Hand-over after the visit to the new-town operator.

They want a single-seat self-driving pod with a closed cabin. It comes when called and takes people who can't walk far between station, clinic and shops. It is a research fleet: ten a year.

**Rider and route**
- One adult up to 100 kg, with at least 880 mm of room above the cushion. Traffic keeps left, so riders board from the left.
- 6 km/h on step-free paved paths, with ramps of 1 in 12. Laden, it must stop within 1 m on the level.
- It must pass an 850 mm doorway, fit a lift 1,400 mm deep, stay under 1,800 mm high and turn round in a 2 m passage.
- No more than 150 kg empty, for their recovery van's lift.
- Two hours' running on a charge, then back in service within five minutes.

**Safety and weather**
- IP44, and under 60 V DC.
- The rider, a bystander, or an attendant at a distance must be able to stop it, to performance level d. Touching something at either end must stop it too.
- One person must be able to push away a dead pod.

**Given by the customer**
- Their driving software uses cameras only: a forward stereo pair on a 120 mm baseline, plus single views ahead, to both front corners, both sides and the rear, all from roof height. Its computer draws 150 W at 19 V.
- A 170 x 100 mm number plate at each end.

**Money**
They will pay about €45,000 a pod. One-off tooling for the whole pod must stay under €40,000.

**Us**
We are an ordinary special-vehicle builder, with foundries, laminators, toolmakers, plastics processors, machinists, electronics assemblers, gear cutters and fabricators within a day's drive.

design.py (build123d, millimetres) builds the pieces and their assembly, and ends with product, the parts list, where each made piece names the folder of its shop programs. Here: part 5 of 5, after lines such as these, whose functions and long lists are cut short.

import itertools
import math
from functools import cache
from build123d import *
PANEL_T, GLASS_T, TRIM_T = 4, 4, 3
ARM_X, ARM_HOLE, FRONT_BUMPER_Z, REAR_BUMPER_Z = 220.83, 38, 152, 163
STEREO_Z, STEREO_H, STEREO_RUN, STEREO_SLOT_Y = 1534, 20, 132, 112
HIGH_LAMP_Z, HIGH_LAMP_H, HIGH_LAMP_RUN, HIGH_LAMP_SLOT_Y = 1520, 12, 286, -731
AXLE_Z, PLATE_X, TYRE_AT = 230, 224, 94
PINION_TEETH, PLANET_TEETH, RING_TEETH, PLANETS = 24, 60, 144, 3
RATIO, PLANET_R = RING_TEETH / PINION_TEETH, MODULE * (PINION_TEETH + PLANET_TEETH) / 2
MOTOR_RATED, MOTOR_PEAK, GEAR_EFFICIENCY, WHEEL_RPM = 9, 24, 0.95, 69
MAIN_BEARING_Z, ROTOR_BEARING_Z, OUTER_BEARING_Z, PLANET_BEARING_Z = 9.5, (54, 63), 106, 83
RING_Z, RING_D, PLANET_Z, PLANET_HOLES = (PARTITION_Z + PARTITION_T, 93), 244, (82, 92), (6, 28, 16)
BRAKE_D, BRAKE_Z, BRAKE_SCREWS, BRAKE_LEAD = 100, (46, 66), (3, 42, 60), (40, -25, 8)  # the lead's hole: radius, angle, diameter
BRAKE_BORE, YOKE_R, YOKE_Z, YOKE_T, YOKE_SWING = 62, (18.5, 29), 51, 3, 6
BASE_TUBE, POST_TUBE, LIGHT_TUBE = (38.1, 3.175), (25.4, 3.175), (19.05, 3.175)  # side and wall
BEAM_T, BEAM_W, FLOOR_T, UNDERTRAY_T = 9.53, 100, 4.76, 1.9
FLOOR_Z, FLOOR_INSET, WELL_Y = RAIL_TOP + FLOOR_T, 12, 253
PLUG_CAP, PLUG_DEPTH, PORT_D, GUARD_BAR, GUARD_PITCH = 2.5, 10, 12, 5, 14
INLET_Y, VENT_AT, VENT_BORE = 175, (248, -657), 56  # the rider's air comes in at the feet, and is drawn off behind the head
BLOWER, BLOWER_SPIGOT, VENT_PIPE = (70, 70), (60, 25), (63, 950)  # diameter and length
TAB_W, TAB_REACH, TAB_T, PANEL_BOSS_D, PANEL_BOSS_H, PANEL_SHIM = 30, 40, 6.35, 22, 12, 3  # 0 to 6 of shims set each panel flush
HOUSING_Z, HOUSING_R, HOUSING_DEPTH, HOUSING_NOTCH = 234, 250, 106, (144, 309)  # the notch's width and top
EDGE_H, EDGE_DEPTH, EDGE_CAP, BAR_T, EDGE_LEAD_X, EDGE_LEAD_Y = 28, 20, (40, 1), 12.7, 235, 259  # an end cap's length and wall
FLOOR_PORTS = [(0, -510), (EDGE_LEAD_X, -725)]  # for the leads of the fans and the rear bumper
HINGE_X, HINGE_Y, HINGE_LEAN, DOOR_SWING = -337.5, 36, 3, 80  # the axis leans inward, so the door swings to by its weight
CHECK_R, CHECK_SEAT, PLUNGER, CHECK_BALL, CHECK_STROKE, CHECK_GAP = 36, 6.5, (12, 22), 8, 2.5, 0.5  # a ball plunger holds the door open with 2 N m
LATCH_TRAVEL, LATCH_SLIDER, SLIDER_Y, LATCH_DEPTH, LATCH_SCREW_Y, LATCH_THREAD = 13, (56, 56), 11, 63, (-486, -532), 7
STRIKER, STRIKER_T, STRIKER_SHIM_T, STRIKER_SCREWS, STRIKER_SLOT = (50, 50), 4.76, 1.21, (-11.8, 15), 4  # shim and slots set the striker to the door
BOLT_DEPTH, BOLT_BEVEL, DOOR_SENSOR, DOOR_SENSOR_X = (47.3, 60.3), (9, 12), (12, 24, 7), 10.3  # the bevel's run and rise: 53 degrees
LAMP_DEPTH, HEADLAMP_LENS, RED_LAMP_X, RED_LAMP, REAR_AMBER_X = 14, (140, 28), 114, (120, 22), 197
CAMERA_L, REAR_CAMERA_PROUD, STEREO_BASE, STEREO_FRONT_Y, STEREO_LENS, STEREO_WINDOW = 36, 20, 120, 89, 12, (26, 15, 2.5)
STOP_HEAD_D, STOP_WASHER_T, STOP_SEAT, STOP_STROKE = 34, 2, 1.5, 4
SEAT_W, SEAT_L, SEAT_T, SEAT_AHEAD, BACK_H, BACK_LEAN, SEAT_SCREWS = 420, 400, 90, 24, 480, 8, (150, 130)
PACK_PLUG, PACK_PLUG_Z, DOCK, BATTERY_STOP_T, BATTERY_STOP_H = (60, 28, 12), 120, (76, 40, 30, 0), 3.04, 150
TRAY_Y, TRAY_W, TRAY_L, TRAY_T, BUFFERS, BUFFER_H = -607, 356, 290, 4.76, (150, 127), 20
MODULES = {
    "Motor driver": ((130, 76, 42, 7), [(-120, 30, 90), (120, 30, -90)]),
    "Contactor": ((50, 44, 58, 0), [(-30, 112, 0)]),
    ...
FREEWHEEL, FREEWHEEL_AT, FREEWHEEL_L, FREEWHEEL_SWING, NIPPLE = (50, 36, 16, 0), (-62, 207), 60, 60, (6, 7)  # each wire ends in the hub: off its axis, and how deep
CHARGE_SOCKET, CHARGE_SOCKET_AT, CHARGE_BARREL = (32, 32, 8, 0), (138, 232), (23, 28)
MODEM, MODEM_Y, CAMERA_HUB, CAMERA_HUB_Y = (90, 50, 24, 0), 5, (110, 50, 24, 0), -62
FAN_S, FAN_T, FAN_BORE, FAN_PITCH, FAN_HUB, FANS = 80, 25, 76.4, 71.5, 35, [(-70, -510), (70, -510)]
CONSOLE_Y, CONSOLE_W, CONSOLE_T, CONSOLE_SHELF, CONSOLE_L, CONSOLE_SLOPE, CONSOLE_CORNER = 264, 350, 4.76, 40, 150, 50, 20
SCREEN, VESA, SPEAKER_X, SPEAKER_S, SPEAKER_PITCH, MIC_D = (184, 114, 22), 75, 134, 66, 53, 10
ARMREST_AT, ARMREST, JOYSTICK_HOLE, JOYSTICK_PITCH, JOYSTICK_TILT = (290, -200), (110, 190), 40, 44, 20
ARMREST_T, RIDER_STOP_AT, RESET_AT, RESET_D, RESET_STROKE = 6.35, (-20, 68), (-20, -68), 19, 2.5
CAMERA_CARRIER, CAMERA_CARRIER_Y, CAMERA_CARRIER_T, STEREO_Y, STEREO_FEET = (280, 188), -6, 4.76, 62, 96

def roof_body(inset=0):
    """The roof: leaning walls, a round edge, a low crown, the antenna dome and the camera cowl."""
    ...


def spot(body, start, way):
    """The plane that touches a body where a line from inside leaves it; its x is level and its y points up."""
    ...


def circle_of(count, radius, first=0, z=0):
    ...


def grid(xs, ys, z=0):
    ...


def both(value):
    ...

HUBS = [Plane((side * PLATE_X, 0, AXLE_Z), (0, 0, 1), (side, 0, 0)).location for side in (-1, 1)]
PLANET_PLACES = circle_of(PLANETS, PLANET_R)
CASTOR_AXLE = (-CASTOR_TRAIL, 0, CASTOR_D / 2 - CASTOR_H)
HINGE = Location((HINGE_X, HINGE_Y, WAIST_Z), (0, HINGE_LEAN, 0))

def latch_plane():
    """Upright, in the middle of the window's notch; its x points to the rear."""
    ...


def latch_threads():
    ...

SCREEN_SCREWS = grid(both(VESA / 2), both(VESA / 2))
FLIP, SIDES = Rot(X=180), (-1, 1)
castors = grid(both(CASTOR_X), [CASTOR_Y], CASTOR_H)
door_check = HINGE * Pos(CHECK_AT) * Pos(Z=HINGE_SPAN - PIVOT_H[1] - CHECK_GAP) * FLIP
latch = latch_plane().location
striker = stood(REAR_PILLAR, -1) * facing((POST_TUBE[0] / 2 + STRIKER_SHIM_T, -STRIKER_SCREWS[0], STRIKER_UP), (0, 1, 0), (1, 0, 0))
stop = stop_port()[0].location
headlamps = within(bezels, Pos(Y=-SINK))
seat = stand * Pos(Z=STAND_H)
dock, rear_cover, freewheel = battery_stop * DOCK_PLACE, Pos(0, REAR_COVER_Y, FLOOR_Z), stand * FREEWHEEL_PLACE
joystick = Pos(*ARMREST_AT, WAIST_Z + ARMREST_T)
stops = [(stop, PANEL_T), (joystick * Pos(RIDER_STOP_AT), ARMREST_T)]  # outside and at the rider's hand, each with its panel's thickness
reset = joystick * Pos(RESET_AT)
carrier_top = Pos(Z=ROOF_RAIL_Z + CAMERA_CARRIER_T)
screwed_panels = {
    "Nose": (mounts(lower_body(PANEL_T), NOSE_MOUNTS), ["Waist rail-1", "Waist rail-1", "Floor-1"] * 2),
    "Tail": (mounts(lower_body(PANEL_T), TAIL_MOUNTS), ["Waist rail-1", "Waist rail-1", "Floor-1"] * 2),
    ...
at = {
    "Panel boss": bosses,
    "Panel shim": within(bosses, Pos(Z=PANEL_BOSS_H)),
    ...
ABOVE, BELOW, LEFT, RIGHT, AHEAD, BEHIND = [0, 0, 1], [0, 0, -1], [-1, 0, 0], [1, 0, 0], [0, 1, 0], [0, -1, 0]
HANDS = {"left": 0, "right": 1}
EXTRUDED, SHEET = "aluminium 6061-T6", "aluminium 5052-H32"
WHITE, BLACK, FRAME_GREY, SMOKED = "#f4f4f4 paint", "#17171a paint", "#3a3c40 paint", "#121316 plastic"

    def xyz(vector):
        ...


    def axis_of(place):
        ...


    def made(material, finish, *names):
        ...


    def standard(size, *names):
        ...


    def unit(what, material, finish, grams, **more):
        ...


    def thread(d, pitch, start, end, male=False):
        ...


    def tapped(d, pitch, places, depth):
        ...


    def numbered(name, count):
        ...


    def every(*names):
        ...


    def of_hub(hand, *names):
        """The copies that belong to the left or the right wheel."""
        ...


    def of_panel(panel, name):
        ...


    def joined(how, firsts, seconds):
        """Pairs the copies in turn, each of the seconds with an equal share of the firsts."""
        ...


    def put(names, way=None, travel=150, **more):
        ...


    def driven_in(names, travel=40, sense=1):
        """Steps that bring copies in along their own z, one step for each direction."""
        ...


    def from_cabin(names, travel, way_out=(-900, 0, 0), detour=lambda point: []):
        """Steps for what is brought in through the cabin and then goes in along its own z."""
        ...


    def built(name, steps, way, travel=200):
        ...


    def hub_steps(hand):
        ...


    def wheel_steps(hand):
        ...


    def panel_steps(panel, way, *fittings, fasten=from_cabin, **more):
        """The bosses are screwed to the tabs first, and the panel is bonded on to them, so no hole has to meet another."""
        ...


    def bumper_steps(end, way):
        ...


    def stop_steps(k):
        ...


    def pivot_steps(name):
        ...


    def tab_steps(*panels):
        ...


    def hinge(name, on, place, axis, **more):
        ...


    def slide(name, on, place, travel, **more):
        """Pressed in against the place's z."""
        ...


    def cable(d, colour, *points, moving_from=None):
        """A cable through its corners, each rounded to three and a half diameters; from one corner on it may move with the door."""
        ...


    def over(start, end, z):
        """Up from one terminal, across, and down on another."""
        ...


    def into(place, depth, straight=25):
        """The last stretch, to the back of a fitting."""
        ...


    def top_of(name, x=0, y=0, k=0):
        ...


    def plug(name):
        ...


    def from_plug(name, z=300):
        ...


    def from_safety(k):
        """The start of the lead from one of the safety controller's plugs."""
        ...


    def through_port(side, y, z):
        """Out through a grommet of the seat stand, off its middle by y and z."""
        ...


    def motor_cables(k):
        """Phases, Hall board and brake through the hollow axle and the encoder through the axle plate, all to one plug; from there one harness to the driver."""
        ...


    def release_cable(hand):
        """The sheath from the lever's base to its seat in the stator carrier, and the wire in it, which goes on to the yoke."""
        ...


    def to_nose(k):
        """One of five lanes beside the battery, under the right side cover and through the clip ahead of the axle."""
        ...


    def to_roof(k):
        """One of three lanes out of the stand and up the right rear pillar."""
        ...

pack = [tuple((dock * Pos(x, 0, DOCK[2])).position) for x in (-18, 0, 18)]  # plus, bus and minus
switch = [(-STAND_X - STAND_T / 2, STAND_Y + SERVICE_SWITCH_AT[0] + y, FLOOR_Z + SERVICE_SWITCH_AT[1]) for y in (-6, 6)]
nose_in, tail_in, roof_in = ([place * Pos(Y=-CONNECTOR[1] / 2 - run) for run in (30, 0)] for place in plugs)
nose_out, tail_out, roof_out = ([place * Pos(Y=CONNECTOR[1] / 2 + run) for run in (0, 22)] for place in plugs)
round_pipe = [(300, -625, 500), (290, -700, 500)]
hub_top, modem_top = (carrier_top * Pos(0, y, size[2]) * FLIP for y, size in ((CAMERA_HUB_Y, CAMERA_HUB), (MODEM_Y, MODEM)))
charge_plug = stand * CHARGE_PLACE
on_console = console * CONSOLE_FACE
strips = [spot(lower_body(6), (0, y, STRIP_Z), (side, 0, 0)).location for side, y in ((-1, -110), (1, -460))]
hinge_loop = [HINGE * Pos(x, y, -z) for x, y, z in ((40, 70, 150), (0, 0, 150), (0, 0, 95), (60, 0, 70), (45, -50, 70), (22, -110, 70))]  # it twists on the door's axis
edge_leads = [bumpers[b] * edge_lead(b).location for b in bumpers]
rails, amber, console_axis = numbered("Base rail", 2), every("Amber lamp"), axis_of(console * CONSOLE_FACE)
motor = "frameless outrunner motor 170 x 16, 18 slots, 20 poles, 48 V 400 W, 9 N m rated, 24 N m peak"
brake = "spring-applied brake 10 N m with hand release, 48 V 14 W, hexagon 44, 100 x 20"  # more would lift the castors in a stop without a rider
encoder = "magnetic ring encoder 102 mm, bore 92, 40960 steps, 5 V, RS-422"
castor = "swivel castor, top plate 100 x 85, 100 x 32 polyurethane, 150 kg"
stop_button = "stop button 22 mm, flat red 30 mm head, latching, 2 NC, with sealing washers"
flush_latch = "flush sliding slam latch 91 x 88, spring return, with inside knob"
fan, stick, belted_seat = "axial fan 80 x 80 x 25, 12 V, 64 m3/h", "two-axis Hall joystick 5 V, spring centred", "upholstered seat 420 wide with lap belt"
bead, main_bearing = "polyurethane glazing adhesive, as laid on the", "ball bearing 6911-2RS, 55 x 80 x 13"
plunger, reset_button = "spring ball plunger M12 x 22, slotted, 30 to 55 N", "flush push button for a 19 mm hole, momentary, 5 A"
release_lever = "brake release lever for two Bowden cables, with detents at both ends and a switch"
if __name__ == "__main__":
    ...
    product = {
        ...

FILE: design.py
        "pieces": {
            **made("ABS", WHITE, "Nose", "Tail", "Side panel", "Door skin", "Rear pillar cover left", "Rear pillar cover right", "Roof cap"),
            **made("ABS", BLACK, "Front pillar cover left", "Front pillar cover right"),
            **made("ABS", "#232326 plastic", "Wheel disc"),
            **made("ABS", "#38383c plastic", "Nose insert"),
            **made("PC", SMOKED, "Windscreen", "Side window", "Door window", "Rear window", "Quarter pane left", "Quarter pane right"),
            **made("PA12", BLACK, "Hub cap", "Headlamp bezel", "Stereo mask"),
            **made("PA12", "white plastic", "Plate boss"),
            **made("PA12", WHITE, "Tail lamp housing left", "Tail lamp housing right", "Camera bezel"),
            **made(EXTRUDED, FRAME_GREY, "Base rail", "Cross member", "Outrigger", "Castor beam", "Axle post", "Front post", "Rear post", "Front pillar", "Rear pillar", "Waist rail", "Roof rail",
                   "Pivot pad", "Hinge stile", "Door belt rail", "Door top rail", "Rear stile", "Lower stile", "Door sill rail", "Hinge arm", "Arm sleeve", "Panel tab"),
            **made("structural steel S355", BLACK, "Front bumper bar", "Rear bumper bar", "Front bumper arm", "Rear bumper arm"),
            **made(EXTRUDED, "aluminium", "Plate sleeve", "Stator carrier", "Rotor bell", "Drum", "Hub cover"),
            **made("aluminium 7075-T6", "aluminium", "Axle plate"),
            **made(SHEET, FRAME_GREY, "Floor", "Camera carrier", "Console", "Armrest", "Seat stand", "Rear cover", "Rear cover back", "Battery hatch", "Side cover"),
            **made(SHEET, BLACK, "Wheel housing", "Housing wall", "Skid"),
            **made(SHEET, "aluminium", "Undertray", "Battery guide", "Battery stop", "Electronics tray", "Wheel dash", "Lead guard", "Gear partition"),
            **made(SHEET, WHITE, "Number plate"),
            **made("alloy steel 42CrMo4", "steel", "Axle", "Ring gear", "Planet pin", "Spacer tube"),
            **made("case-hardening steel 16MnCr5", "steel", "Pinion", "Planet"),
            **made("alloy steel 42CrMo4", "blackened steel", "Planet carrier"),
            **made("stainless steel 304", "steel", "Striker", "Striker shim", "Pivot block", "Pivot shim"),
            **made("rubber EPDM", "black rubber", "Castor pad"),
            **made("FR4", "green", "Hall board", "Control board"),
            **standard("ISO4762 M3x6", "Guard screw"),
            **standard("ISO4762 M3x8", "Hall screw"),
            **standard("ISO4762 M3x12", "Board screw"),
            **standard("ISO4762 M3x16", "Reader screw"),
            **standard("ISO4762 M4x12", "Brake screw"),
            **standard("ISO4762 M4x25", "Latch screw"),
            **standard("ISO4762 M5x10", "Battery screw"),
            **standard("ISO4762 M5x40", "Hub screw"),
            **standard("ISO4762 M6x16", "Seat screw", "Stand screw"),
            "Cap screw": {"bought": "ISO4762 M6x12", "finish": "blackened steel"},
            **standard("ISO4762 M6x55", "Arm screw"),
            **standard("ISO4762 M8x25", "Axle screw"),
            **standard("ISO7380 M4x6", "Dock screw", "Rear cover screw"),
            **standard("ISO7380 M4x8", "Module screw", "Switch screw", "Speaker screw", "Joystick screw", "Carrier screw", "Blower screw"),
            **standard("ISO7380 M4x10", "Screen screw"),
            **standard("ISO7380 M5x8", "Side cover screw"),
            **standard("ISO7380 M5x16", "Panel screw", "Housing screw"),
            **standard("ISO7380 M6x10", "Buffer screw"),
            **standard("ISO4017 M8x16", "Castor bolt", "Rim bolt"),
            **standard("ISO4017 M8x20", "Pivot screw"),
            **standard("ISO4017 M10x70", "Plate bolt"),
            **standard("ISO2338 6x16", "Axle dowel"),
            **standard("TAPPING 3.5x9.5", "Front plate screw"),
            **standard("TAPPING 3.5x13", "Rear plate screw"),
            **standard("TAPPING 4.2x13", "Undertray screw"),
            **standard("TAPPING 4.8x9.5", "Fan screw"),
            **standard("TAPPING 4.8x13", "Striker screw"),
            **standard("ISO7040 M10", "Plate nut"),
            **standard("ISO7089 M8", "Castor washer"),
            **standard("ISO7089 M10", "Plate washer"),
            **standard("CLINCH M5", "Clinch nut M5"),
            **standard("CLINCH M6", "Clinch nut M6"),
            **standard("BEARING 6203", "Outer bearing inner", "Outer bearing outer"),
            **standard("BEARING 6001", "Planet bearing inner", "Planet bearing outer"),
            **standard("ORING 241x2", "Cover seal"),
            "Main bearing inner": unit(main_bearing, "bearing steel", "steel", 75),
            "Main bearing outer": unit(main_bearing, "bearing steel", "steel", 110),
            "Rotor bearing inner": unit("ball bearing 6904-2RS, 20 x 37 x 9", "bearing steel", "steel", 13),
            "Rotor bearing outer": unit("ball bearing 6904-2RS, 20 x 37 x 9", "bearing steel", "steel", 24),
            "Stator key": unit("parallel key DIN6885 A 6 x 6 x 14, steel C45", "steel C45", "steel", 3.6),
            "Pinion key": unit("parallel key DIN6885 A 3 x 3 x 8, steel C45", "steel C45", "steel", 0.5),
            "Planet circlip": unit("circlip DIN 471 12x1", "spring steel", "blackened spring steel", 0.5, flexible=True),
            "Axle circlip": unit("circlip DIN 471 17x1", "spring steel", "blackened spring steel", 0.8, flexible=True),
            "Seat circlip": unit("snap ring SW 55 for shafts, 1.5 thick", "spring steel", "blackened spring steel", 4.7, flexible=True),
            "Drum circlip": unit("snap ring SB 80 for bores, 2 thick", "spring steel", "blackened spring steel", 10.8, flexible=True),
            "Carrier shim": unit("shim ring DIN 988 17 x 24 x 0.5, picked from 0.1 to 1", "steel", "steel", 0.9),
            "Panel shim": unit("stainless shim washers 5.3 x 15, a stack of 3 mm", "stainless steel 304", "steel", 3.6),
            "Pivot washer": unit("hardened clamping washer DIN 6340 M8, 8.4 x 23 x 4", "steel C45", "zinc steel", 11.3),
            "Hinge spacer": unit("acetal round spacer 10.2 x 16 x 6", "acetal (POM)", "black plastic", 1),
            "Thumb screw": unit("knurled thumb screw M5 x 10, with collar, head 20 x 11.5", "steel", "zinc steel", 15.4, threads=[thread(5, 0.8, (0, 0, 0), (0, 0, -10), True)]),
            "Shaft seal": unit("rotary shaft seal 60 x 72 x 8, type A, nbr", "rubber NBR", "black rubber", 18),
            "Gear seal": unit("rotary sealing ring 50 x 58 x 4, single lip, nbr", "rubber NBR", "black rubber", 5),
            "Hall spacer": unit("aluminium round spacer M3 x 3, plain, outside 6", "aluminium", "aluminium", 0.2),
            "Board spacer": unit("aluminium round spacer M3 x 6, plain, outside 6", "aluminium", "aluminium", 0.3),
            "Cap sleeve": unit("stainless steel round spacer M6 x 4.5, plain, outside 8", "stainless steel 304", "steel", 0.7),
            "Castor spacer": unit("steel round spacer M8 x 3, plain, outside 14", "mild steel S235", "zinc steel", 2.3),
            "Hub screw seal": unit("bonded seal M5, 5.7 x 9 x 1, nitrile", "mild steel S235", "zinc steel", 0.3),
            "Disc washer": unit("rubber washer 24 x 54 x 2", "rubber EPDM", "black rubber", 4),
            "Axle potting": unit("polyurethane potting compound, as poured into the axle", "polyurethane rubber", "grey rubber", 1),
            "Lead seal": unit("polyurethane body sealant, as laid round a lead", "polyurethane rubber", "black rubber", 0.4),
            "Seam sealant": unit("polyurethane body sealant, as laid in the seams of the skin", "polyurethane rubber", "black rubber", 105),
            "Door sealant": unit("polyurethane body sealant, as laid under the door's window", "polyurethane rubber", "black rubber", 3),
            "Filter mat": unit("reticulated filter foam 240 x 100 x 10, 30 ppi, on self-adhesive hook tape", "foam", "black rubber", 7),
            "Air baffle": unit("EPDM foam strip 20 x 20, self-adhesive", "foam", "black rubber", 15),
            "Channel seal": unit("EPDM foam block 34 x 20 x 142, notched, self-adhesive", "foam", "black rubber", 8),
            "Hatch pad": unit("EPDM foam strip 20 x 9, self-adhesive, 100 long", "foam", "black rubber", 2),
            **{name: unit(f"ribbed end plug for {tube[0]} square tube", "LDPE", "black plastic", grams) for name, tube, grams in (("Tube plug", BASE_TUBE, 6), ("Waist plug", POST_TUBE, 3), ("Door plug", LIGHT_TUBE, 2))},
            "Grommet": unit("rubber grommet for a 12 mm hole, bore 8", "rubber EPDM", "black rubber", 1),
            "Stand grommet": unit("rubber grommet for a 35 mm hole, bore 28", "rubber EPDM", "black rubber", 4),
            "Stator core": unit(motor, "electrical steel", "steel", 950),
            "Stator winding": unit(motor, "copper", "copper", 520),
            "Magnet ring": unit(motor, "steel and NdFeB magnets", "nickel", 575),
            "Brake body": unit(brake, "steel", "blackened steel", 560, threads=tapped(4, 0.7, circle_of(*BRAKE_SCREWS, BRAKE_Z[0]), 9)),
            "Brake disc": unit(brake, "steel", "steel", 130),
            "Brake yoke": unit(brake, "steel", "zinc steel", 20),
            "Freewheel base": unit(release_lever, "zinc die casting", "black paint", 120),
            "Freewheel lever": unit(release_lever, "steel", "#e0b020 paint", 70),
            "Encoder ring": unit(encoder, "mild steel S235", "blackened steel", 110),
            "Encoder reader": unit(encoder, "zinc die casting", "zinc", 32),
            "Rim": unit("cast aluminium wheel 13 x 1.85, 4 bolts on 200, with valve", "aluminium A356", BLACK, 1750),
            "Tyre": unit("pneumatic tyre 80/80-13, tubeless, 125 kg", "rubber", "#26262a rubber", 1900),
            "Castor top": unit(castor, "zinc steel", "zinc steel", 295),
            "Castor fork": unit(castor, "zinc steel", "blackened steel", 304),
            "Castor wheel": unit(castor, "rubber", "#2c2c2e rubber", 198),
            "Panel boss": unit("bonding standoff M5 x 12, base 22", "stainless steel 304", "steel", 11, threads=tapped(5, 0.8, [Pos(Z=PANEL_BOSS_H)], -10)),
            "Waist bed": unit(f"{bead} waist rail", "polyurethane rubber", "black rubber", 300),
            "Eaves bed": unit(f"{bead} roof rail", "polyurethane rubber", "black rubber", 170),
            "Door belt bed": unit(f"{bead} door's belt rail", "polyurethane rubber", "black rubber", 25),
            "Door top bed": unit(f"{bead} door's top rail", "polyurethane rubber", "black rubber", 25),
            "Pipe bed": unit(f"{bead} vent pipe", "polyurethane rubber", "black rubber", 8),
            **{name: unit(f"soft EPDM sponge bulb seal 20 x 4.5, hollow, P section with a solid tail, self-adhesive, {length} long{end}", "foam", "black rubber", round(length / 100, 1))
               for name, length, end in (("Door seal", 2200, ""), ("Front door seal", 150, ""), ("Rear door seal", 540, ", with a tapered sponge end"))},
            "Door sill seal": unit("soft EPDM sponge bulb seal 11 x 8, hollow, self-adhesive, 420 long", "foam", "black rubber", 3),
            **{f"Arch seal {hand}": unit(f"EPDM foam sealing strip 50 x 6, self-adhesive, as laid on the {hand} wheel housing", "foam", "black rubber", 30) for hand in HANDS},
            **{f"{end} floor seal": unit(f"EPDM foam sealing strip 11 x 8, self-adhesive, as laid round the {end.lower()} of the floor", "foam", "black rubber", 15) for end in ("Front", "Rear")},
            "Hinge bush": unit("flanged plain bush 10 x 12 x 6, flange 18, plastic", "filled pa6 with solid lubricant", "dark grey plastic", 0.5),
            **dict.fromkeys(("Hinge screw", "Door stop pin"), unit("shoulder screw 10 x 20, M8, ISO 7379, 12.9", "alloy steel 12.9", "blackened steel", 26.6, threads=[thread(8, 1.25, (0, 0, -2.8), (0, 0, -13), True)])),
            "Latch case": unit(flush_latch, "zinc die casting", "#2e3033 paint", 210, threads=tapped(4, 0.7, [Location(point, (-90, 0, 0)) for point in latch_threads()], LATCH_THREAD)),
            "Latch slider": unit(flush_latch, "zinc die casting", "#d5d8da paint", 120),
            "Door check body": unit(plunger, "steel", "blackened steel", 14.8, threads=[thread(12, 1.75, (0, 0, 0), (0, 0, PLUNGER[1]), True)]),
            "Door check ball": unit(plunger, "bearing steel", "steel", 2.1),
            "Door contact": unit("inductive safety sensor 24 x 12 x 7, flush, factor 1 on all metals, two outputs, 4 mm range, 12 V", "ABS", "grey plastic", 6),
            "Front sensing edge": unit("pressure-sensing safety edge 28 x 20, 755 long, 8k2", "rubber EPDM", "#38383b rubber", 330),
            "Rear sensing edge": unit("pressure-sensing safety edge 28 x 20, 660 long, 8k2", "rubber EPDM", "#38383b rubber", 290),
            "Headlamp": unit("LED lamp bar 140 x 28, white, 12 V 6 W", "PC", "#e4e8ea plastic", 70),
            "Tail lamp": unit("LED tail lamp 120 x 22, red, 12 V 2 W", "PC", "#8f1528 plastic", 35),
            "Amber lamp": unit("LED indicator lamp for a 19 mm hole, amber, 12 V 1 W", "PC", "#d29a2a plastic", 10),
            "Door light strip": unit("flexible LED strip 13 wide, 12 V 3 W, left", "PVC", "#b4b4b8 plastic", 28),
            "Side light strip": unit("flexible LED strip 13 wide, 12 V 3 W, right", "PVC", "#b4b4b8 plastic", 28),
            "Roof light strip": unit("flexible LED strip 12 wide, 12 V 3 W", "PVC", "#b4b4b8 plastic", 16),
            "Camera": unit("bullet camera 24 mm, M12 lens, 12 V 1.5 W, IP67", "aluminium", BLACK, 40),
            "Stereo camera": unit("stereo camera, 120 mm baseline, 12 V 4 W, on its foot", "aluminium", BLACK, 260),
            "Stereo window": unit("coated glass window 26 x 15 x 2.5", "glass", "clear", 2.4),
            "Camera hub": unit("camera hub, 8 coaxial inputs with power, Ethernet switch, 12 V 4 W", "aluminium", "#55585c paint", 200),
            "Number plate pad": unit("rubber washer 3.6 x 10 x 2", "rubber EPDM", "black rubber", 0.2),
            "Stop button body": unit(stop_button, "pa6", "#6d1420 plastic", 30, threads=[thread(22, 1.5, (0, 0, -16), (0, 0, 0), True)]),
            "Stop button head": unit(stop_button, "pa6", "#a82430 plastic", 6),
            "Stop button washer": unit("rubber washer 22 x 31 x 2", "rubber EPDM", "black rubber", 1),
            "Stop button nut": unit(stop_button, "pa6", "grey plastic", 4, threads=tapped(22, 1.5, [Location()], 5)),
            "Reset button body": unit(reset_button, "stainless steel 304", "steel", 21.6, threads=[thread(RESET_D, 1, (0, 0, -16), (0, 0, 0), True)]),
            "Reset button cap": unit(reset_button, "stainless steel 304", "#2a5db0 paint", 3.6),
            "Reset button nut": unit(reset_button, "stainless steel 304", "steel", 4.2, threads=tapped(RESET_D, 1, [Location()], 3)),
            "Safety controller": unit("mobile safety controller, PL d, 12 V 3 W, 12 two-channel inputs (two for 8k2 edges), 4 monitored outputs, coded plugs", "aluminium", "#e0b020 paint", 420),
            "Seat": unit(belted_seat, "plywood pan and vinyl cover", "#4a4d52 plastic", 4800, threads=tapped(6, 1, grid(*map(both, SEAT_SCREWS)), 16)),
            "Lap belt": unit(belted_seat, "webbing", "black plastic", 350),
            "Battery": unit("swappable lithium-ion battery pack 50 V 1.3 kWh, with protection board, thermistor and CAN plug", "PC", "#30343a plastic", 10000),
            "Service switch": unit("battery isolator switch 60 V 100 A", "pa6", "red plastic", 170),
            "Dock socket": unit("floating blind-mate socket for the pack, keyed, 60 V 60 A, with CAN contacts", "pa6", "black plastic", 130),
            "Charge socket": unit("panel charge socket, 3 poles with drive inhibit, 60 V 15 A, fused, for the pack's charger", "zinc die casting", "black paint", 50),
            "Motor driver": unit("brushless motor driver 48 V, 15 A rated, 35 A peak, CAN, with brake output, safe torque off and 12 V logic supply", "aluminium", "aluminium", 520),
            "Contactor": unit("DC contactor 60 V 100 A with mirror contact, coil 12 V 4 W", "pa6", "black plastic", 250),
            "Precharge resistor": unit("aluminium-housed resistor 47 ohm 25 W", "aluminium", "gold", 15),  # it charges the drivers' 4 mF to 95% in 0.6 s
            "Fuse holder": unit("fuse holder with 50 A 58 V bolt-in fuse", "pa6", "black plastic", 60),
            "Branch fuse": unit("fuse holder with 10 A 58 V blade fuse", "pa6", "black plastic", 15),
            "Lamp converter": unit("DC converter 48 V to 12 V 120 W", "aluminium", "aluminium", 220),
            "Computer converter": unit("DC converter 48 V to 19 V 200 W", "aluminium", "aluminium", 240),
            "Computer": unit("vision computer with graphics processor and inertial sensor, 19 V 150 W, with its own fan", "aluminium", "#55585c paint", 1100),
            "Modem": unit("mobile radio modem with radio stop receiver and antenna, 12 V 4 W", "aluminium", "#55585c paint", 180),
            "Fan frame": unit(fan, "pbt, glass-filled", "black plastic", 44),
            "Fan rotor": unit(fan, "pbt, glass-filled", "dark grey plastic", 30),
            "Cabin blower": unit("in-line duct blower 60 mm, 12 V 8 W, 60 m3/h", "pbt, glass-filled", "black plastic", 180),
            "Vent pipe": unit("PVC ventilation pipe 63 x 1.45, 950 long", "PVC", "#2a2b2e plastic", 370),
            "Buffer": unit("rubber buffer mount 20 x 20 M6, stud 18 mm and tapped hole", "rubber", "black rubber", 20, threads=[thread(6, 1, (0, 0, 0), (0, 0, -18), True), *tapped(6, 1, [Pos(Z=BUFFER_H)], -7)]),
            "Screen": unit("7 inch touch screen, VESA 75, 12 V 5 W", "ABS", "black plastic", 450, threads=tapped(4, 0.7, SCREEN_SCREWS, 8)),
            "Speaker": unit("full-range loudspeaker 66 x 66 x 33 with amplifier, 12 V 5 W", "steel", "zinc steel", 150),
            "Microphone": unit("panel microphone 10 mm, 5 V", "aluminium", "black plastic", 5),
            "Connector": unit("sealed harness connector, 16 ways, keyed, on an adhesive foot", "pa6", "grey plastic", 35),
            "Motor connector": unit("sealed round hybrid connector, 3 x 40 A and 16 signal ways, keyed, on an adhesive foot", "pa6", "black plastic", 45),
            "Cable clip": unit("self-adhesive cable clip 24 x 13", "pa6", "white plastic", 2),
            "Joystick base": unit(stick, "pa6", "black plastic", 90),
            "Joystick lever": unit(stick, "pa6", "dark grey plastic", 30),
        },
        "bodies": {
            "frame": ["Base rail-1"],
            **{f"{hand} wheel": of_hub(hand, "Drum", "Ring gear", "Main bearing outer", "Drum circlip", "Shaft seal", "Encoder ring", "Gear partition", "Gear seal", "Hub cover", "Outer bearing outer", "Cover seal",
                                       "Hub screw seal", "Hub screw", "Rim", "Tyre", "Rim bolt", "Disc washer", "Wheel disc", "Wheel dash", "Hub cap", "Cap sleeve", "Cap screw") for hand in HANDS},
            **{f"{hand} rotor": of_hub(hand, "Rotor bell", "Magnet ring", "Rotor bearing outer", "Pinion", "Pinion key", "Brake disc") for hand in HANDS},
            **{f"{hand} planet {k + 1}": of_hub(hand, "Planet", "Planet bearing outer")[k::PLANETS] for hand in HANDS for k in range(PLANETS)},
            **{f"{hand} release": of_hub(hand, "Brake yoke") for hand in HANDS},
            **{f"{hand} castor": of_hub(hand, "Castor fork") for hand in HANDS},
            **{f"{hand} castor wheel": of_hub(hand, "Castor wheel") for hand in HANDS},
            "door": [f"{name}-1" for name in ("Door skin", "Door window", "Hinge stile", "Door belt rail", "Door top rail", "Rear stile", "Lower stile", "Door sill rail", "Door belt bed", "Door top bed",
                                              "Door sealant", "Latch case", "Door check body", "Door light strip")]
                    + numbered("Hinge arm", 2) + every("Hinge bush", "Latch screw", "Door plug") + [copy for name in ("Panel tab", "Panel shim", "Panel boss", "Panel screw") for copy in of_panel("Door skin", name)],
            "latch": ["Latch slider-1"],
            "joystick": ["Joystick lever-1"],
            "door check": ["Door check ball-1"],
            "freewheel": ["Freewheel lever-1"],
            "outside stop": ["Stop button head-1"],
            "rider stop": ["Stop button head-2"],
            "reset": ["Reset button cap-1"],
        },
        "joins": [
            # TIG welds of the frame, the door, the bumpers, the wheel housings and the rear cover
            *(join for rail in rails for join in joined("weld", [*numbered("Cross member", 5), "Castor beam-1", "Floor-1"], [rail])),
            *joined("weld", numbered("Outrigger", 4), rails),
            *joined("weld", numbered("Axle post", 4) + numbered("Front post", 2) + numbered("Rear post", 2), ["Floor-1"]),
            *joined("weld", [*(copy for name in ("Front post", "Rear post", "Front pillar", "Rear pillar") for copy in numbered(name, 2)), "Console-1", "Armrest-1", "Pivot pad-1"], ["Waist rail-1"]),
            *(join for name in ("Front pillar", "Rear pillar") for join in joined("weld", numbered(name, 2), numbered("Roof rail", 2))),
            *joined("weld", ["Roof rail-2", "Camera carrier-1", "Pivot pad-2"], ["Roof rail-1"]),
            ["Camera carrier-1", "Roof rail-2", "weld"],
            *joined("weld", every("Panel tab"), [rail for _, seats in screwed_panels.values() for rail in seats]),
            *joined("weld", ["Door belt rail-1", "Door top rail-1", *numbered("Hinge arm", 2)], ["Hinge stile-1"]),
            *joined("weld", ["Rear stile-1", "Lower stile-1"], ["Door belt rail-1"]),
            ["Rear stile-1", "Door top rail-1", "weld"], ["Lower stile-1", "Door sill rail-1", "weld"],
            *(join for end in ("Front", "Rear") for join in joined("weld", numbered(f"{end} bumper arm", 2), [f"{end} bumper bar-1"])),
            *joined("weld", every("Arm sleeve"), rails),
            *joined("weld", numbered("Wheel housing", 2), numbered("Housing wall", 2)),
            ["Rear cover back-1", "Rear cover-1", "weld"],
            *joined("press", every("Tube plug"), [rails[0], *rails, rails[1], *numbered("Outrigger", 4), *numbered("Axle post", 4)]),
            *joined("press", every("Waist plug"), ["Waist rail-1"]),
            *joined("press", every("Door plug"), [f"{name}-1" for name in ("Door belt rail", "Door top rail", "Door sill rail", "Door sill rail", "Hinge stile", "Hinge stile")]),
            *joined("press", every("Clinch nut M5", "Clinch nut M6"), ["Floor-1"]),
            *joined("press", every("Hinge bush"), numbered("Hinge arm", 2)),
            *(join for hand in HANDS for how, firsts, seconds in (
                ("press", ("Main bearing outer", "Shaft seal"), "Drum"), ("press", ("Outer bearing outer",), "Hub cover"), ("press", ("Gear seal",), "Gear partition"),
                ("press", ("Rotor bearing outer", "Pinion"), "Rotor bell"), ("press", ("Planet pin",), "Planet carrier"), ("press", ("Planet bearing outer",), "Planet"),
                ("press", ("Axle dowel",), "Axle plate"), ("press", ("Tyre",), "Rim"),
                ("glue", ("Stator core",), "Stator carrier"), ("glue", ("Magnet ring",), "Rotor bell"), ("glue", ("Encoder ring",), "Drum"), ("glue", ("Wheel dash",), "Wheel disc"),
                ("glue", ("Axle potting",), "Axle"), ("glue", ("Lead seal",), "Axle plate"),
            ) for join in joined(how, of_hub(hand, *firsts), of_hub(hand, seconds))),
            # bonded glazing and fittings; a black primer under each bead on a pane keeps the sun off the bond
            *(join for panel in screwed_panels for join in joined("glue", of_panel(panel, "Panel boss"), [f"{panel}-1"])),
            *([f"{pane}-1", bed, "glue"] for bed in ("Waist bed-1", "Eaves bed-1") for pane in ("Windscreen", "Side window", "Rear window", "Quarter pane left", "Quarter pane right",
                                                                                              "Front pillar cover left", "Front pillar cover right", "Rear pillar cover left", "Rear pillar cover right")),
            *([f"{first}-1", f"{second}-1", "glue"] for first, second in (
                ("Waist bed", "Waist rail"), ("Eaves bed", "Roof rail"), ("Door belt bed", "Door belt rail"), ("Door top bed", "Door top rail"), ("Door window", "Door belt bed"), ("Door window", "Door top bed"),
                ("Door seal", "Roof rail"), ("Door seal", "Quarter pane left"), ("Door seal", "Rear pillar cover left"), ("Door sealant", "Door window"), ("Door contact", "Striker"),
                ("Front sensing edge", "Front bumper bar"), ("Rear sensing edge", "Rear bumper bar"), ("Nose insert", "Nose"), ("Tail lamp housing left", "Tail"), ("Tail lamp housing right", "Tail"),
                ("Door light strip", "Door skin"), ("Side light strip", "Side panel"), ("Roof light strip", "Roof cap"), ("Stereo mask", "Roof cap"), ("Microphone", "Console"))),
            ["Eaves bed-1", "Roof rail-2", "glue"],
            *([f"{first}-1", f"{second}-1", "glue"] for first, second in (("Seam sealant", "Windscreen"), ("Seam sealant", "Side window"), ("Seam sealant", "Rear window"),
                                                                         ("Front door seal", "Nose"), ("Rear door seal", "Tail"), ("Rear door seal", "Rear pillar cover left"), ("Air baffle", "Floor"), ("Hatch pad", "Battery hatch"),
                                                                         ("Vent pipe", "Cabin blower"), ("Pipe bed", "Vent pipe"), ("Pipe bed", "Waist rail"))),
            *joined("glue", every("Plate boss"), ["Tail-1"]),
            *joined("glue", every("Filter mat"), ["Undertray-1", "Undertray-1", "Floor-1"]),  # the tape is stuck on, and the mats peel off it for washing

            *joined("glue", ["Arch seal left-1", "Arch seal right-1"], numbered("Wheel housing", 2)),
            *joined("glue", ["Front floor seal-1", "Rear floor seal-1", "Door sill seal-1"], ["Floor-1"]),
            *joined("glue", every("Connector"), ["Front post-2", "Rear post-2", "Camera carrier-1"]),
            *joined("glue", every("Cable clip"), ["Floor-1", "Rear pillar-2"]),
            *joined("glue", every("Motor connector"), ["Floor-1"]),
            *joined("glue", numbered("Channel seal", 2), ["Seat stand-1"]),
            *joined("glue", every("Stereo window"), ["Stereo mask-1"]),
            *joined("glue", every("Headlamp bezel") + amber[:2], ["Nose-1"]),
            *joined("glue", every("Headlamp"), every("Headlamp bezel")),
            *(join for lamps in (every("Tail lamp"), amber[2:]) for join in joined("glue", lamps, ["Tail lamp housing left-1", "Tail lamp housing right-1"])),
            *joined("glue", every("Camera")[:3] + every("Camera bezel"), ["Roof cap-1"]),
            *joined("glue", every("Camera")[3:], every("Camera bezel")),
        ],
        "joints": [
            *(hinge(f"{hand} {name}", "frame", HUBS[k] * Pos(Z=z), LEFT) for hand, k in HANDS.items() for name, z in (("wheel", TYRE_AT), ("rotor", ROTOR_BEARING_Z[1]))),
            *(hinge(f"{hand} planet {n + 1}", "frame", HUBS[k] * place * Pos(Z=sum(PLANET_Z) / 2), LEFT) for hand, k in HANDS.items() for n, place in enumerate(PLANET_PLACES)),
            *(hinge(f"{hand} castor", "frame", castors[k], ABOVE) for hand, k in HANDS.items()),
            *(hinge(f"{hand} castor wheel", f"{hand} castor", castors[k] * Rot(Z=90) * Pos(CASTOR_AXLE), LEFT) for hand, k in HANDS.items()),
            hinge("door", "frame", HINGE, axis_of(HINGE * FLIP), range=[0, DOOR_SWING], after={"latch": LATCH_TRAVEL}, holds_by=["Door check ball-1", "Pivot block-2"]),
            slide("door check", "door", door_check, [-CHECK_GAP, CHECK_STROKE - CHECK_GAP]),
            hinge("freewheel", "frame", freewheel, RIGHT, range=[0, FREEWHEEL_SWING], holds_by=["Freewheel base-1", "Freewheel lever-1"]),
            *(hinge(f"{hand} release", "frame", HUBS[k] * Pos(Z=YOKE_Z), (BEHIND, AHEAD)[k], range=[0, YOKE_SWING]) for hand, k in HANDS.items()),
            # A stop button's head latches in its body, and stays in until it is released
            *(slide(name, "frame", stops[k][0], [0, STOP_STROKE], holds_by=[f"Stop button body-{k + 1}", f"Stop button head-{k + 1}"]) for k, name in enumerate(("outside stop", "rider stop"))),
            slide("reset", "frame", reset, [0, RESET_STROKE], holds_by="hand"),
            {"name": "latch", "type": "slide", "on": "door", "moves": "latch", "at": xyz(latch.position), "axis": xyz(-latch_plane().x_dir), "range": [0, LATCH_TRAVEL], "holds_by": "hand"},
            {"name": "joystick", "type": "ball", "on": "frame", "moves": "joystick", "at": xyz(joystick.position), "axis": ABOVE, "range": list(both(JOYSTICK_TILT)), "holds_by": "hand"},
        ],
        "stops": [{"joint": "door", "at": DOOR_SWING, "between": ["Hinge arm-1", "Door stop pin-1"]}],
        "couples": [
            *({"follows": f"{hand} planet {k + 1}", "drive": f"{hand} wheel", "ratio": RING_TEETH / PLANET_TEETH, "between": [planet, *of_hub(hand, "Ring gear")]}
              for hand in HANDS for k, planet in enumerate(of_hub(hand, "Planet"))),
            *({"follows": f"{hand} rotor", "drive": f"{hand} planet 1", "ratio": -PLANET_TEETH / PINION_TEETH, "between": of_hub(hand, "Pinion", "Planet")[:2]} for hand in HANDS),
            *({"follows": f"{hand} release", "drive": "freewheel", "ratio": YOKE_SWING / FREEWHEEL_SWING, "cable": True} for hand in HANDS),
        ],
        "followers": [{"joint": "door check", "between": ["Door check ball-1", "Pivot block-2"], "toward": 1}],
        # The peak is for driving forward, up a lip or a ramp; braking and backing are limited to 55 N m a wheel, which keeps the castors down
        "drives": [{"joint": f"{hand} wheel", "by": of_hub(hand, "Stator core", "Magnet ring"), "rated": round(MOTOR_RATED * RATIO * GEAR_EFFICIENCY),
                    "peak": round(MOTOR_PEAK * RATIO * GEAR_EFFICIENCY), "speed": 6 * WHEEL_RPM, "brake": True} for hand in HANDS],
        "rolls": {"along": AHEAD, "wheels": [[f"{hand} {joint}", *of_hub(hand, tread)] for hand in HANDS for joint, tread in (("wheel", "Tyre"), ("castor wheel", "Castor wheel"))]},
        "tools": [{"on": "Seat-1", "at": xyz((seat * Pos(Z=SEAT_T)).position), "payload_kg": 100}],
        "carries": [{"on": ["Seat-1"], "newtons": 1000}],
        # 50 V, 50 A: battery, dock socket, fuse, service switch, contactor and both motor drivers, 35 A peak each, on 10 mm2 cores. The charge socket feeds the dock, 15 A fused.
        #   Each driver feeds its motor (orange, 3 x 2.5 mm2) and its brake (blue, 0.3 A), and reads its Hall board (grey) and its encoder (black), both on 5 V.
        #   Precharge: the board's relay K1 puts the resistor across the open contactor; the drivers report their bus voltage, and at 95% relay K2 closes the contactor.
        # 50 V, 10 A: branch fuse, fed from the service switch; both converters.
        # 19 V, 10 A: computer. One Ethernet cable (blue) joins it to the roof's hub, which takes the cameras on coaxial leads, and the modem.
        #   Screen, speaker and microphone (with its 5 V) each have their own signal cable (blue).
        # 12 V, 10 A (the board's fuse; 7 A drawn): control board, which feeds the safety controller, the drivers' logic and the fans, and through the nose, tail and roof harnesses
        #   lamps, screen, speaker, blower, hub and modem. It reads both tracks of the joystick, and talks to drivers, battery and computer on the CAN bus (green).
        # Stop circuit (yellow): the safety controller reads, each on its own two-channel lead, both stop buttons, both sensing edges, the radio stop, the sensor on the door's bolt,
        #   the freewheel lever's switch and the charge socket's inhibit, and also the board's watchdog and the contactor's mirror contact.
        #   Any of them takes safe torque off from the drivers, and the brakes close. All but the door also take the supply from K1 and K2, which opens the contactor.
        #   A stop stays latched until the reset button is pressed, or the radio stop's own reset; an open door only until it is bolted again.
        "cables": [
            *motor_cables(0), *motor_cables(1), *release_cable("left"), *release_cable("right"),
            cable(7, "red", pack[0], (*top_of("Fuse holder", pack[0][0])[:2], pack[0][2]), top_of("Fuse holder", pack[0][0])),
            cable(7, "red", top_of("Fuse holder", 24, 6), (*top_of("Fuse holder", 24, 6)[:2], switch[0][2]), (-80, *switch[0][1:]), switch[0]),
            cable(7, "red", switch[1], (-34, *switch[1][1:]), (*top_of("Contactor", -4)[:2], switch[1][2]), top_of("Contactor", -4)),
            *(cable(7, "red", *over(top_of("Contactor", -20), top_of("Motor driver", -50 * side, 0, k), 330 + 10 * k)) for k, side in enumerate(SIDES)),
            *(cable(7, "black", pack[2], (18, -575, pack[2][2]), (*top_of("Motor driver", 0, 0, k)[:2], pack[2][2]), top_of("Motor driver", 0, 0, k)) for k in (0, 1)),
            cable(6, "red", *into(charge_plug, CHARGE_BARREL[1], 45)[::-1], (-100, -440, 420), (-30, -530, 350), *into(dock * Pos(-10, 12, DOCK[2]) * FLIP, 0, 45)),
            cable(3, "red", *over(top_of("Contactor", -10, 14), top_of("Precharge resistor", -10), 280)),
            cable(3, "red", *over(top_of("Precharge resistor", 10), plug("contactor"), 280)),
            cable(5, "grey", *over(plug("contactor"), top_of("Contactor", 10, -15), 294)),
            cable(4, "red", *over(top_of("Contactor", -4, -8), top_of("Branch fuse", -10), 288)),
            *(cable(4, "red", *over(top_of("Branch fuse", 10), top_of(name, 24, 16), 262)) for name in ("Lamp converter", "Computer converter")),
            *(cable(4, "black", pack[2], (18, -530, pack[2][2]), (*top_of(name, 24, -16)[:2], 280), top_of(name, 24, -16)) for name in ("Lamp converter", "Computer converter")),
            cable(5, "grey", *over(top_of("Lamp converter", -24), plug("supply"), 255)),
            cable(5, "grey", *over(top_of("Computer converter", -24), top_of("Computer", 40, 30), 295)),
            *(cable(4, "green", *over(plug("bus"), end, 290)) for end in (top_of("Motor driver", -50), top_of("Motor driver", 50, 0, 1), top_of("Computer", 40))),
            cable(4, "green", *from_plug("bus", 315), (0, -520, pack[1][2]), pack[1]),
            *(cable(3, "black", *from_plug("fans", 250), (0, -756.5, 250), (0, -756.5, 191), (*FLOOR_PORTS[0], 191), (*FLOOR_PORTS[0], 166), (x - math.copysign(FAN_S / 2 - 0.2, x), y, 166)) for x, y in FANS),
            cable(4, "black", *from_plug("joystick", 310), *through_port(1, 9, -5), (255, -520, 540), (*ARMREST_AT, 590), joystick * Pos(Z=-34)),
            cable(5, "yellow", *from_safety(0), *from_plug("safety", 330)[::-1]),
            *(cable(4, "yellow", *from_safety(1 + k), (*top_of("Motor driver", 30 * side, 0, k)[:2], 350), top_of("Motor driver", 30 * side, 0, k)) for k, side in enumerate(SIDES)),
            cable(3, "yellow", *from_safety(3), (*top_of("Contactor", 18, -5)[:2], 360), top_of("Contactor", 18, -5)),
            cable(5, "yellow", *from_safety(4), *through_port(-1, -5, 0), (-250, -640, 780), *into(stop, 36)),
            cable(3, "yellow", *from_safety(5), *through_port(-1, 5, 0), (-262, -560, 630), *into(striker * Location((DOOR_SENSOR_X, 0, STRIKER_T + DOOR_SENSOR[2]), (180, 0, 0)), 0)),
            cable(5, "yellow", *from_safety(6), *through_port(1, 3, -8), (245, -520, 530), *into(stops[1][0], 36, 50)),
            cable(4, "yellow", *from_safety(7), *through_port(1, 9, 0), (250, -520, 550), *into(reset, 30, 50)),
            cable(3, "yellow", *from_safety(9), *into(freewheel * Pos(Y=-10), 0, 40)),
            cable(3, "yellow", *from_safety(13), *into(charge_plug * Pos(Y=-7), CHARGE_BARREL[1], 40)),
            cable(3, "yellow", *from_safety(12), *to_nose(4), *nose_in),
            cable(3, "yellow", *from_safety(10), *through_port(1, -9, 0), (262, -606, 335), *tail_in),
            cable(3, "yellow", *from_safety(11), *to_roof(1), *roof_in),
            cable(8, "black", *from_plug("nose", 310), *to_nose(0), *nose_in),
            cable(8, "black", *from_plug("tail", 314), *through_port(1, -5, -6), (262, -608, 325), *tail_in),
            cable(5, "black", *from_plug("roof", 330), *to_roof(0), *roof_in),
            cable(6, "blue", *into(Pos(top_of("Computer", 0, -20)) * FLIP, 0, 70)[::-1], *to_roof(2), *into(carrier_top * Location((40, CAMERA_HUB_Y - CAMERA_HUB[1] / 2, 12), (-90, 0, 0)), 0, 30)),
            *(cable(d, "blue", *into(Pos(top_of("Computer", 20, y)) * FLIP, 0, 60)[::-1], *to_nose(k), (165, 226, 380), *into(on_console * Pos(X=x), depth, 45))
              for k, d, y, x, depth in ((1, 6, -20, -4, 0), (2, 3, 0, -SPEAKER_X, CONSOLE_T + 33), (3, 3, 15, SPEAKER_X, 14))),
            *(cable(3, "black", *nose_out, *into(place, depth)) for place, depth in [*((p, LAMP_DEPTH) for p in headlamps[:1]), (at["Amber lamp"][0], 16), (on_console * Pos(X=5), 0),
                                                                                    (on_console * Pos(X=10 - SPEAKER_X), CONSOLE_T + 33), (headlamps[1] * Pos(X=30), LAMP_DEPTH), (at["Amber lamp"][1], 16)]),
            cable(3, "black", *nose_out, (222, 222, 470), (EDGE_LEAD_X, EDGE_LEAD_Y, 440), (EDGE_LEAD_X, EDGE_LEAD_Y, FRONT_BUMPER_Z), *into(edge_leads[0], -BAR_T / 2, 20)),
            cable(3, "black", *nose_out, (-200, 215, 490), *hinge_loop, strips[0], moving_from=5),
            *(cable(3, "black", *tail_out, *round_pipe, (215, -735, 500), *into(place, depth)) for place, depth in [*((p, LAMP_DEPTH - 1) for p in at["Tail lamp"]), *((p, 16) for p in at["Amber lamp"][2:])]),
            cable(3, "black", *tail_out, *round_pipe, (*FLOOR_PORTS[1], 420), (*FLOOR_PORTS[1], REAR_BUMPER_Z), *into(edge_leads[1], -BAR_T / 2, 20)),
            cable(3, "black", *tail_out, (300, -630, 440), *into(Location((VENT_AT[0] + BLOWER[0] / 2, VENT_AT[1], FLOOR_Z + 50), (0, -90, 0)), 0, 12)),
            cable(3, "black", *tail_out, (262, -605, 520), (270, -530, 560), *into(strips[1], 0)),
            *(cable(3, "black", *into(hub_top * Pos(X=14 * k - 35), 0, 20)[::-1], *into(place, CAMERA_L)) for k, place in enumerate(at["Camera"])),
            cable(4, "black", *into(hub_top * Pos(-48, -15), 0, 20)[::-1], (-68, 0, STEREO_Z), (-68, STEREO_Y - 18, STEREO_Z)),
            cable(4, "blue", *over(tuple((hub_top * Pos(0, -15)).position), tuple(modem_top.position), 1548)),
            *(cable(4, "black", *roof_out, (100, -10, 1550), *into(top * Pos(X=38, Y=15), 0, 22)) for top in (hub_top, modem_top)),
            cable(3, "black", *roof_out, (130, -10, 1555), (60, -670, HIGH_LAMP_Z), spot(roof_body(PANEL_T), (60, -600, HIGH_LAMP_Z), (0, -1, 0)).location),
        ],
        "order": [
            put("Base rail-1"), put(numbered("Cross member", 5), RIGHT), put("Base rail-2", RIGHT), put(numbered("Outrigger", 4), ABOVE), put("Castor beam-1", BELOW), put("Floor-1", ABOVE),
            put(numbered("Axle post", 4) + numbered("Front post", 2) + numbered("Rear post", 2), ABOVE), *driven_in(every("Arm sleeve"), 50), put("Waist rail-1", ABOVE),
            put(numbered("Front pillar", 2) + numbered("Rear pillar", 2), ABOVE), put("Roof rail-1", ABOVE), put("Roof rail-2", ABOVE),
            *tab_steps("Nose", "Tail", "Side panel", "Roof cap"), *pivot_steps("Pivot pad"), put("Console-1", ABOVE), put("Armrest-1", ABOVE), put("Camera carrier-1", ABOVE),
            *pivot_steps("Pivot shim"), *pivot_steps("Pivot block"), *driven_in(every("Pivot washer"), 60), *driven_in(every("Pivot screw"), 60),
            *driven_in(every("Clinch nut M5", "Clinch nut M6", "Tube plug", "Waist plug", "Grommet"), 20),
            put("Front floor seal-1", BELOW), put("Rear floor seal-1", BELOW), put("Door sill seal-1", LEFT), *hub_steps("left"), *hub_steps("right"), put("Arch seal left-1", LEFT), put("Arch seal right-1", RIGHT),
            put(numbered("Castor pad", 2), BELOW), *driven_in(every("Castor spacer"), 20), *(put([f"Castor {part}-{k}" for part in ("top", "fork", "wheel")], BELOW) for k in (1, 2)),
            *driven_in(every("Castor washer"), 20), *driven_in(every("Castor bolt"), 20),
            *(put([f"Fan frame-{k}", f"Fan rotor-{k}"], BELOW) for k in (1, 2)), *driven_in(every("Fan screw")),
            put(["Screen-1", "Microphone-1"], console_axis), put("Speaker-1", [-c for c in console_axis], 60), *driven_in(every("Screen screw", "Speaker screw"), 20),
            *stop_steps(2), put(["Reset button body-1", "Reset button cap-1"], ABOVE), put("Reset button nut-1", BELOW, 60), put(["Joystick base-1", "Joystick lever-1"], ABOVE),
            put(["Stereo camera-1", "Modem-1", "Camera hub-1"], ABOVE), *driven_in(every("Joystick screw", "Carrier screw"), 60),
            *driven_in(every("Connector")[:2] + every("Cable clip")[3:]), put("Connector-3", ABOVE), *from_cabin(every("Cable clip")[:3] + every("Motor connector"), 100),
            *panel_steps("Tail", BEHIND, put(["Tail lamp housing left-1", "Tail lamp housing right-1"], BEHIND), *driven_in(every("Tail lamp") + amber[2:] + every("Number plate pad")),
                         *driven_in(every("Plate boss"), sense=-1), *driven_in(["Number plate-2"]), *driven_in(every("Rear plate screw")), put("Rear door seal-1", RIGHT)),
            put("Cabin blower-1", path=[[0, 0, 20], [-248, 0, 0], [0, 330, 500], [-800, 0, 0]]), *from_cabin(every("Blower screw"), 330, detour=lambda point: [(0, -650, 520)]),
            {"group": "vent", "steps": [put("Vent pipe-1"), put("Pipe bed-1", RIGHT)]}, put("@vent", path=[[0, 0, 26], [-248, 0, 0], [0, 330, 0], [-800, 0, 0]]),
            *panel_steps("Side panel", RIGHT, put("Side light strip-1", RIGHT)),
            *panel_steps("Nose", AHEAD, put(["Nose insert-1", *every("Headlamp bezel")], AHEAD), *driven_in(every("Headlamp") + amber[:2] + ["Number plate-1"]), *driven_in(every("Front plate screw")),
                         put("Front door seal-1", RIGHT, 60), detour=lambda point: [(point.X * 0.9, point.Y, 520), (0, 0, 520)]),
            *(put(f"Side cover-{k + 1}", path=[[-100 * side, 0, 0], [0, 0, 40], [0, -220, 0], [0, 0, 520], [-800, 0, 0]]) for k, side in enumerate(SIDES)), *from_cabin(every("Side cover screw"), 150),
            put(numbered("Battery guide", 2) + ["Air baffle-1"], ABOVE), *driven_in(every("Battery screw")[:4] + every("Buffer")),
            put("Battery stop-1", ABOVE), *driven_in(every("Battery screw")[4:]),
            {"group": "electronics", "steps": [put("Electronics tray-1"), put([copy for name, (_, places) in MODULES.items() for copy in numbered(name, len(places))] + every("Board spacer"), ABOVE),
                                   put("Control board-1", ABOVE), *driven_in(every("Module screw", "Board screw"), 80)]},
            put("@electronics", path=[[0, 0, 5], [0, -10, 0], [0, 0, 315], [0, 340, 0], [-800, 0, 0]]), *from_cabin(every("Buffer screw"), 350, detour=lambda point: [(0, -450, 700)]),
            *(put(parts, path=[[0, -20, 0], [0, 0, 400], [0, 250, 0], [-800, 0, 0]]) for parts in ("Dock socket-1", every("Dock screw"))),
            {"group": "rear cover", "steps": [put("Rear cover-1"), put("Rear cover back-1", BEHIND)]},
            put("@rear cover", path=[[0, 0, 110], [0, 100, 0], [0, 0, 210], [0, 230, 0], [-800, 0, 0]]), *from_cabin(every("Rear cover screw"), 400, detour=lambda point: [(0, point.Y, point.Z)]),
            {"group": "seat", "steps": [put("Seat stand-1"), put(["Seat-1", "Lap belt-1"], ABOVE), *driven_in(every("Seat screw")), put(["Service switch-1", "Charge socket-1"], LEFT),
                                        put(["Freewheel base-1", "Freewheel lever-1"], LEFT), *driven_in(every("Switch screw")[:6] + every("Stand grommet")),
                                        put("Safety controller-1", BELOW, 300), put(every("Switch screw")[6:], path=[[-60, 0, 0], [0, 0, -400]]), put(numbered("Channel seal", 2), BELOW)]},
            put("@seat", path=[[0, 0, 320], [0, 185, 0], [-800, 0, 0]]), *from_cabin(every("Stand screw"), 900),
            put("Battery-1", path=[[0, 245, 0], [0, 0, 500], [-800, 0, 0]]),
            {"group": "hatch", "steps": [put("Battery hatch-1"), put("Hatch pad-1", BEHIND)]},
            put("@hatch", path=[[0, 100, 0], [0, 0, 500], [-800, 0, 0]]), put(every("Thumb screw"), path=[[0, 0, 25], [0, 80, 0], [0, 0, 600], [-800, 0, 0]]),
            *panel_steps("Roof cap", ABOVE, put("Stereo mask-1", AHEAD), *driven_in(every("Stereo window")), put("Roof light strip-1", BEHIND), *driven_in(every("Camera bezel")), *driven_in(every("Camera"), 60),
                         detour=lambda point: [(point.X, -150, point.Z)]),
            *built("door", [
                put("Door belt rail-1"), put("Rear stile-1", ABOVE), put("Door top rail-1", ABOVE), put("Hinge stile-1", AHEAD), put("Lower stile-1", BELOW), put("Door sill rail-1", BELOW),
                put(numbered("Hinge arm", 2), RIGHT), *tab_steps("Door skin"), *driven_in(every("Hinge bush", "Door plug")), put(["Door check body-1", "Door check ball-1"], axis_of(door_check), 40),
                put(["Latch case-1", "Latch slider-1"], LEFT), *driven_in(every("Latch screw")), *panel_steps("Door skin", LEFT, put("Door light strip-1", LEFT), fasten=driven_in),
            ], xyz(-Plane(HINGE).x_dir), 300),
            put("Hinge spacer-1", path=[[0, 0, 60], [300, -190, 300], [900, 0, 0]]), *from_cabin(every("Hinge screw", "Door stop pin"), 60, (900, 0, 0)),
            {"group": "striker", "steps": [put("Striker-1"), put("Striker shim-1", LEFT), put("Door contact-1", RIGHT)]},
            put("@striker", path=[[0, -30, 0], [60, 0, 0], [0, 300, 400], [900, 0, 0]]), *from_cabin(every("Striker screw"), 30, (900, 0, 0)),
            put("Door seal-1", LEFT), put(["Door belt bed-1", "Door top bed-1"], in_place="poured"), put("Door window-1", LEFT), put("Door sealant-1", in_place="poured"),
            put(["Waist bed-1", "Eaves bed-1"], in_place="poured"),
            put("Windscreen-1", AHEAD), put("Rear window-1", BEHIND), put(["Side window-1", "Quarter pane right-1"], RIGHT), put("Quarter pane left-1", LEFT),
            put("Front pillar cover left-1", [-1, 1, 0]), put("Front pillar cover right-1", [1, 1, 0]), put("Rear pillar cover right-1", [1, -1, 0]),
            *built("rear pillar", [put("Rear pillar cover left-1"), *stop_steps(1)], [-1, -1, 0]), put("Seam sealant-1", in_place="poured"),
            *bumper_steps("Front", AHEAD), *bumper_steps("Rear", BEHIND), *driven_in(every("Arm screw"), 70),
            *wheel_steps("left"), *wheel_steps("right"), put("Filter mat-3", BELOW),
            *built("undertray", [put("Undertray-1"), put(every("Filter mat")[:2], ABOVE)], BELOW), *driven_in(every("Undertray screw")[:6]),
            put(numbered("Skid", 2), BELOW), *driven_in(every("Undertray screw")[6:]),
        ],
        "show": [
            {"move": {"roll": 900}, "light": True, "seconds": 2},
            {"move": {"latch": LATCH_TRAVEL}, "seconds": 0.3},
            {"move": {"door": DOOR_SWING}, "seconds": 1.2},
            {"move": {"door": 0}, "seconds": 1},
            {"move": {"latch": 0, "joystick.tilt": JOYSTICK_TILT}, "seconds": 0.3},
            {"move": {"roll": 700, "left castor": 180, "right castor": 180}, "seconds": 0.7},
            {"move": {"roll": 0, "joystick.tilt": 0}, "seconds": 1.5},
        ],
        "spec": {
            "size": [1225, 750, 1620], "grams": 125000, "volts": 50, "watts": 1100, "ip": 44,
            "loads": [{"on": "Wheel housing-1", "newtons": 1000, "way": BELOW, "at": [-PLATE_X - HOUSING_DEPTH / 2, 0, HOUSING_Z + HOUSING_R]}],  # the rider on the doorstep
            "flows": [{"of": "air", "bar": 0.001, "in": [*VENT_AT, FLOOR_Z + BLOWER[1] + VENT_PIPE[1] - 10], "out": [VENT_AT[0], VENT_AT[1] + GUARD_PITCH / 2, FLOOR_Z - FLOOR_T / 2]}],
        },
    }
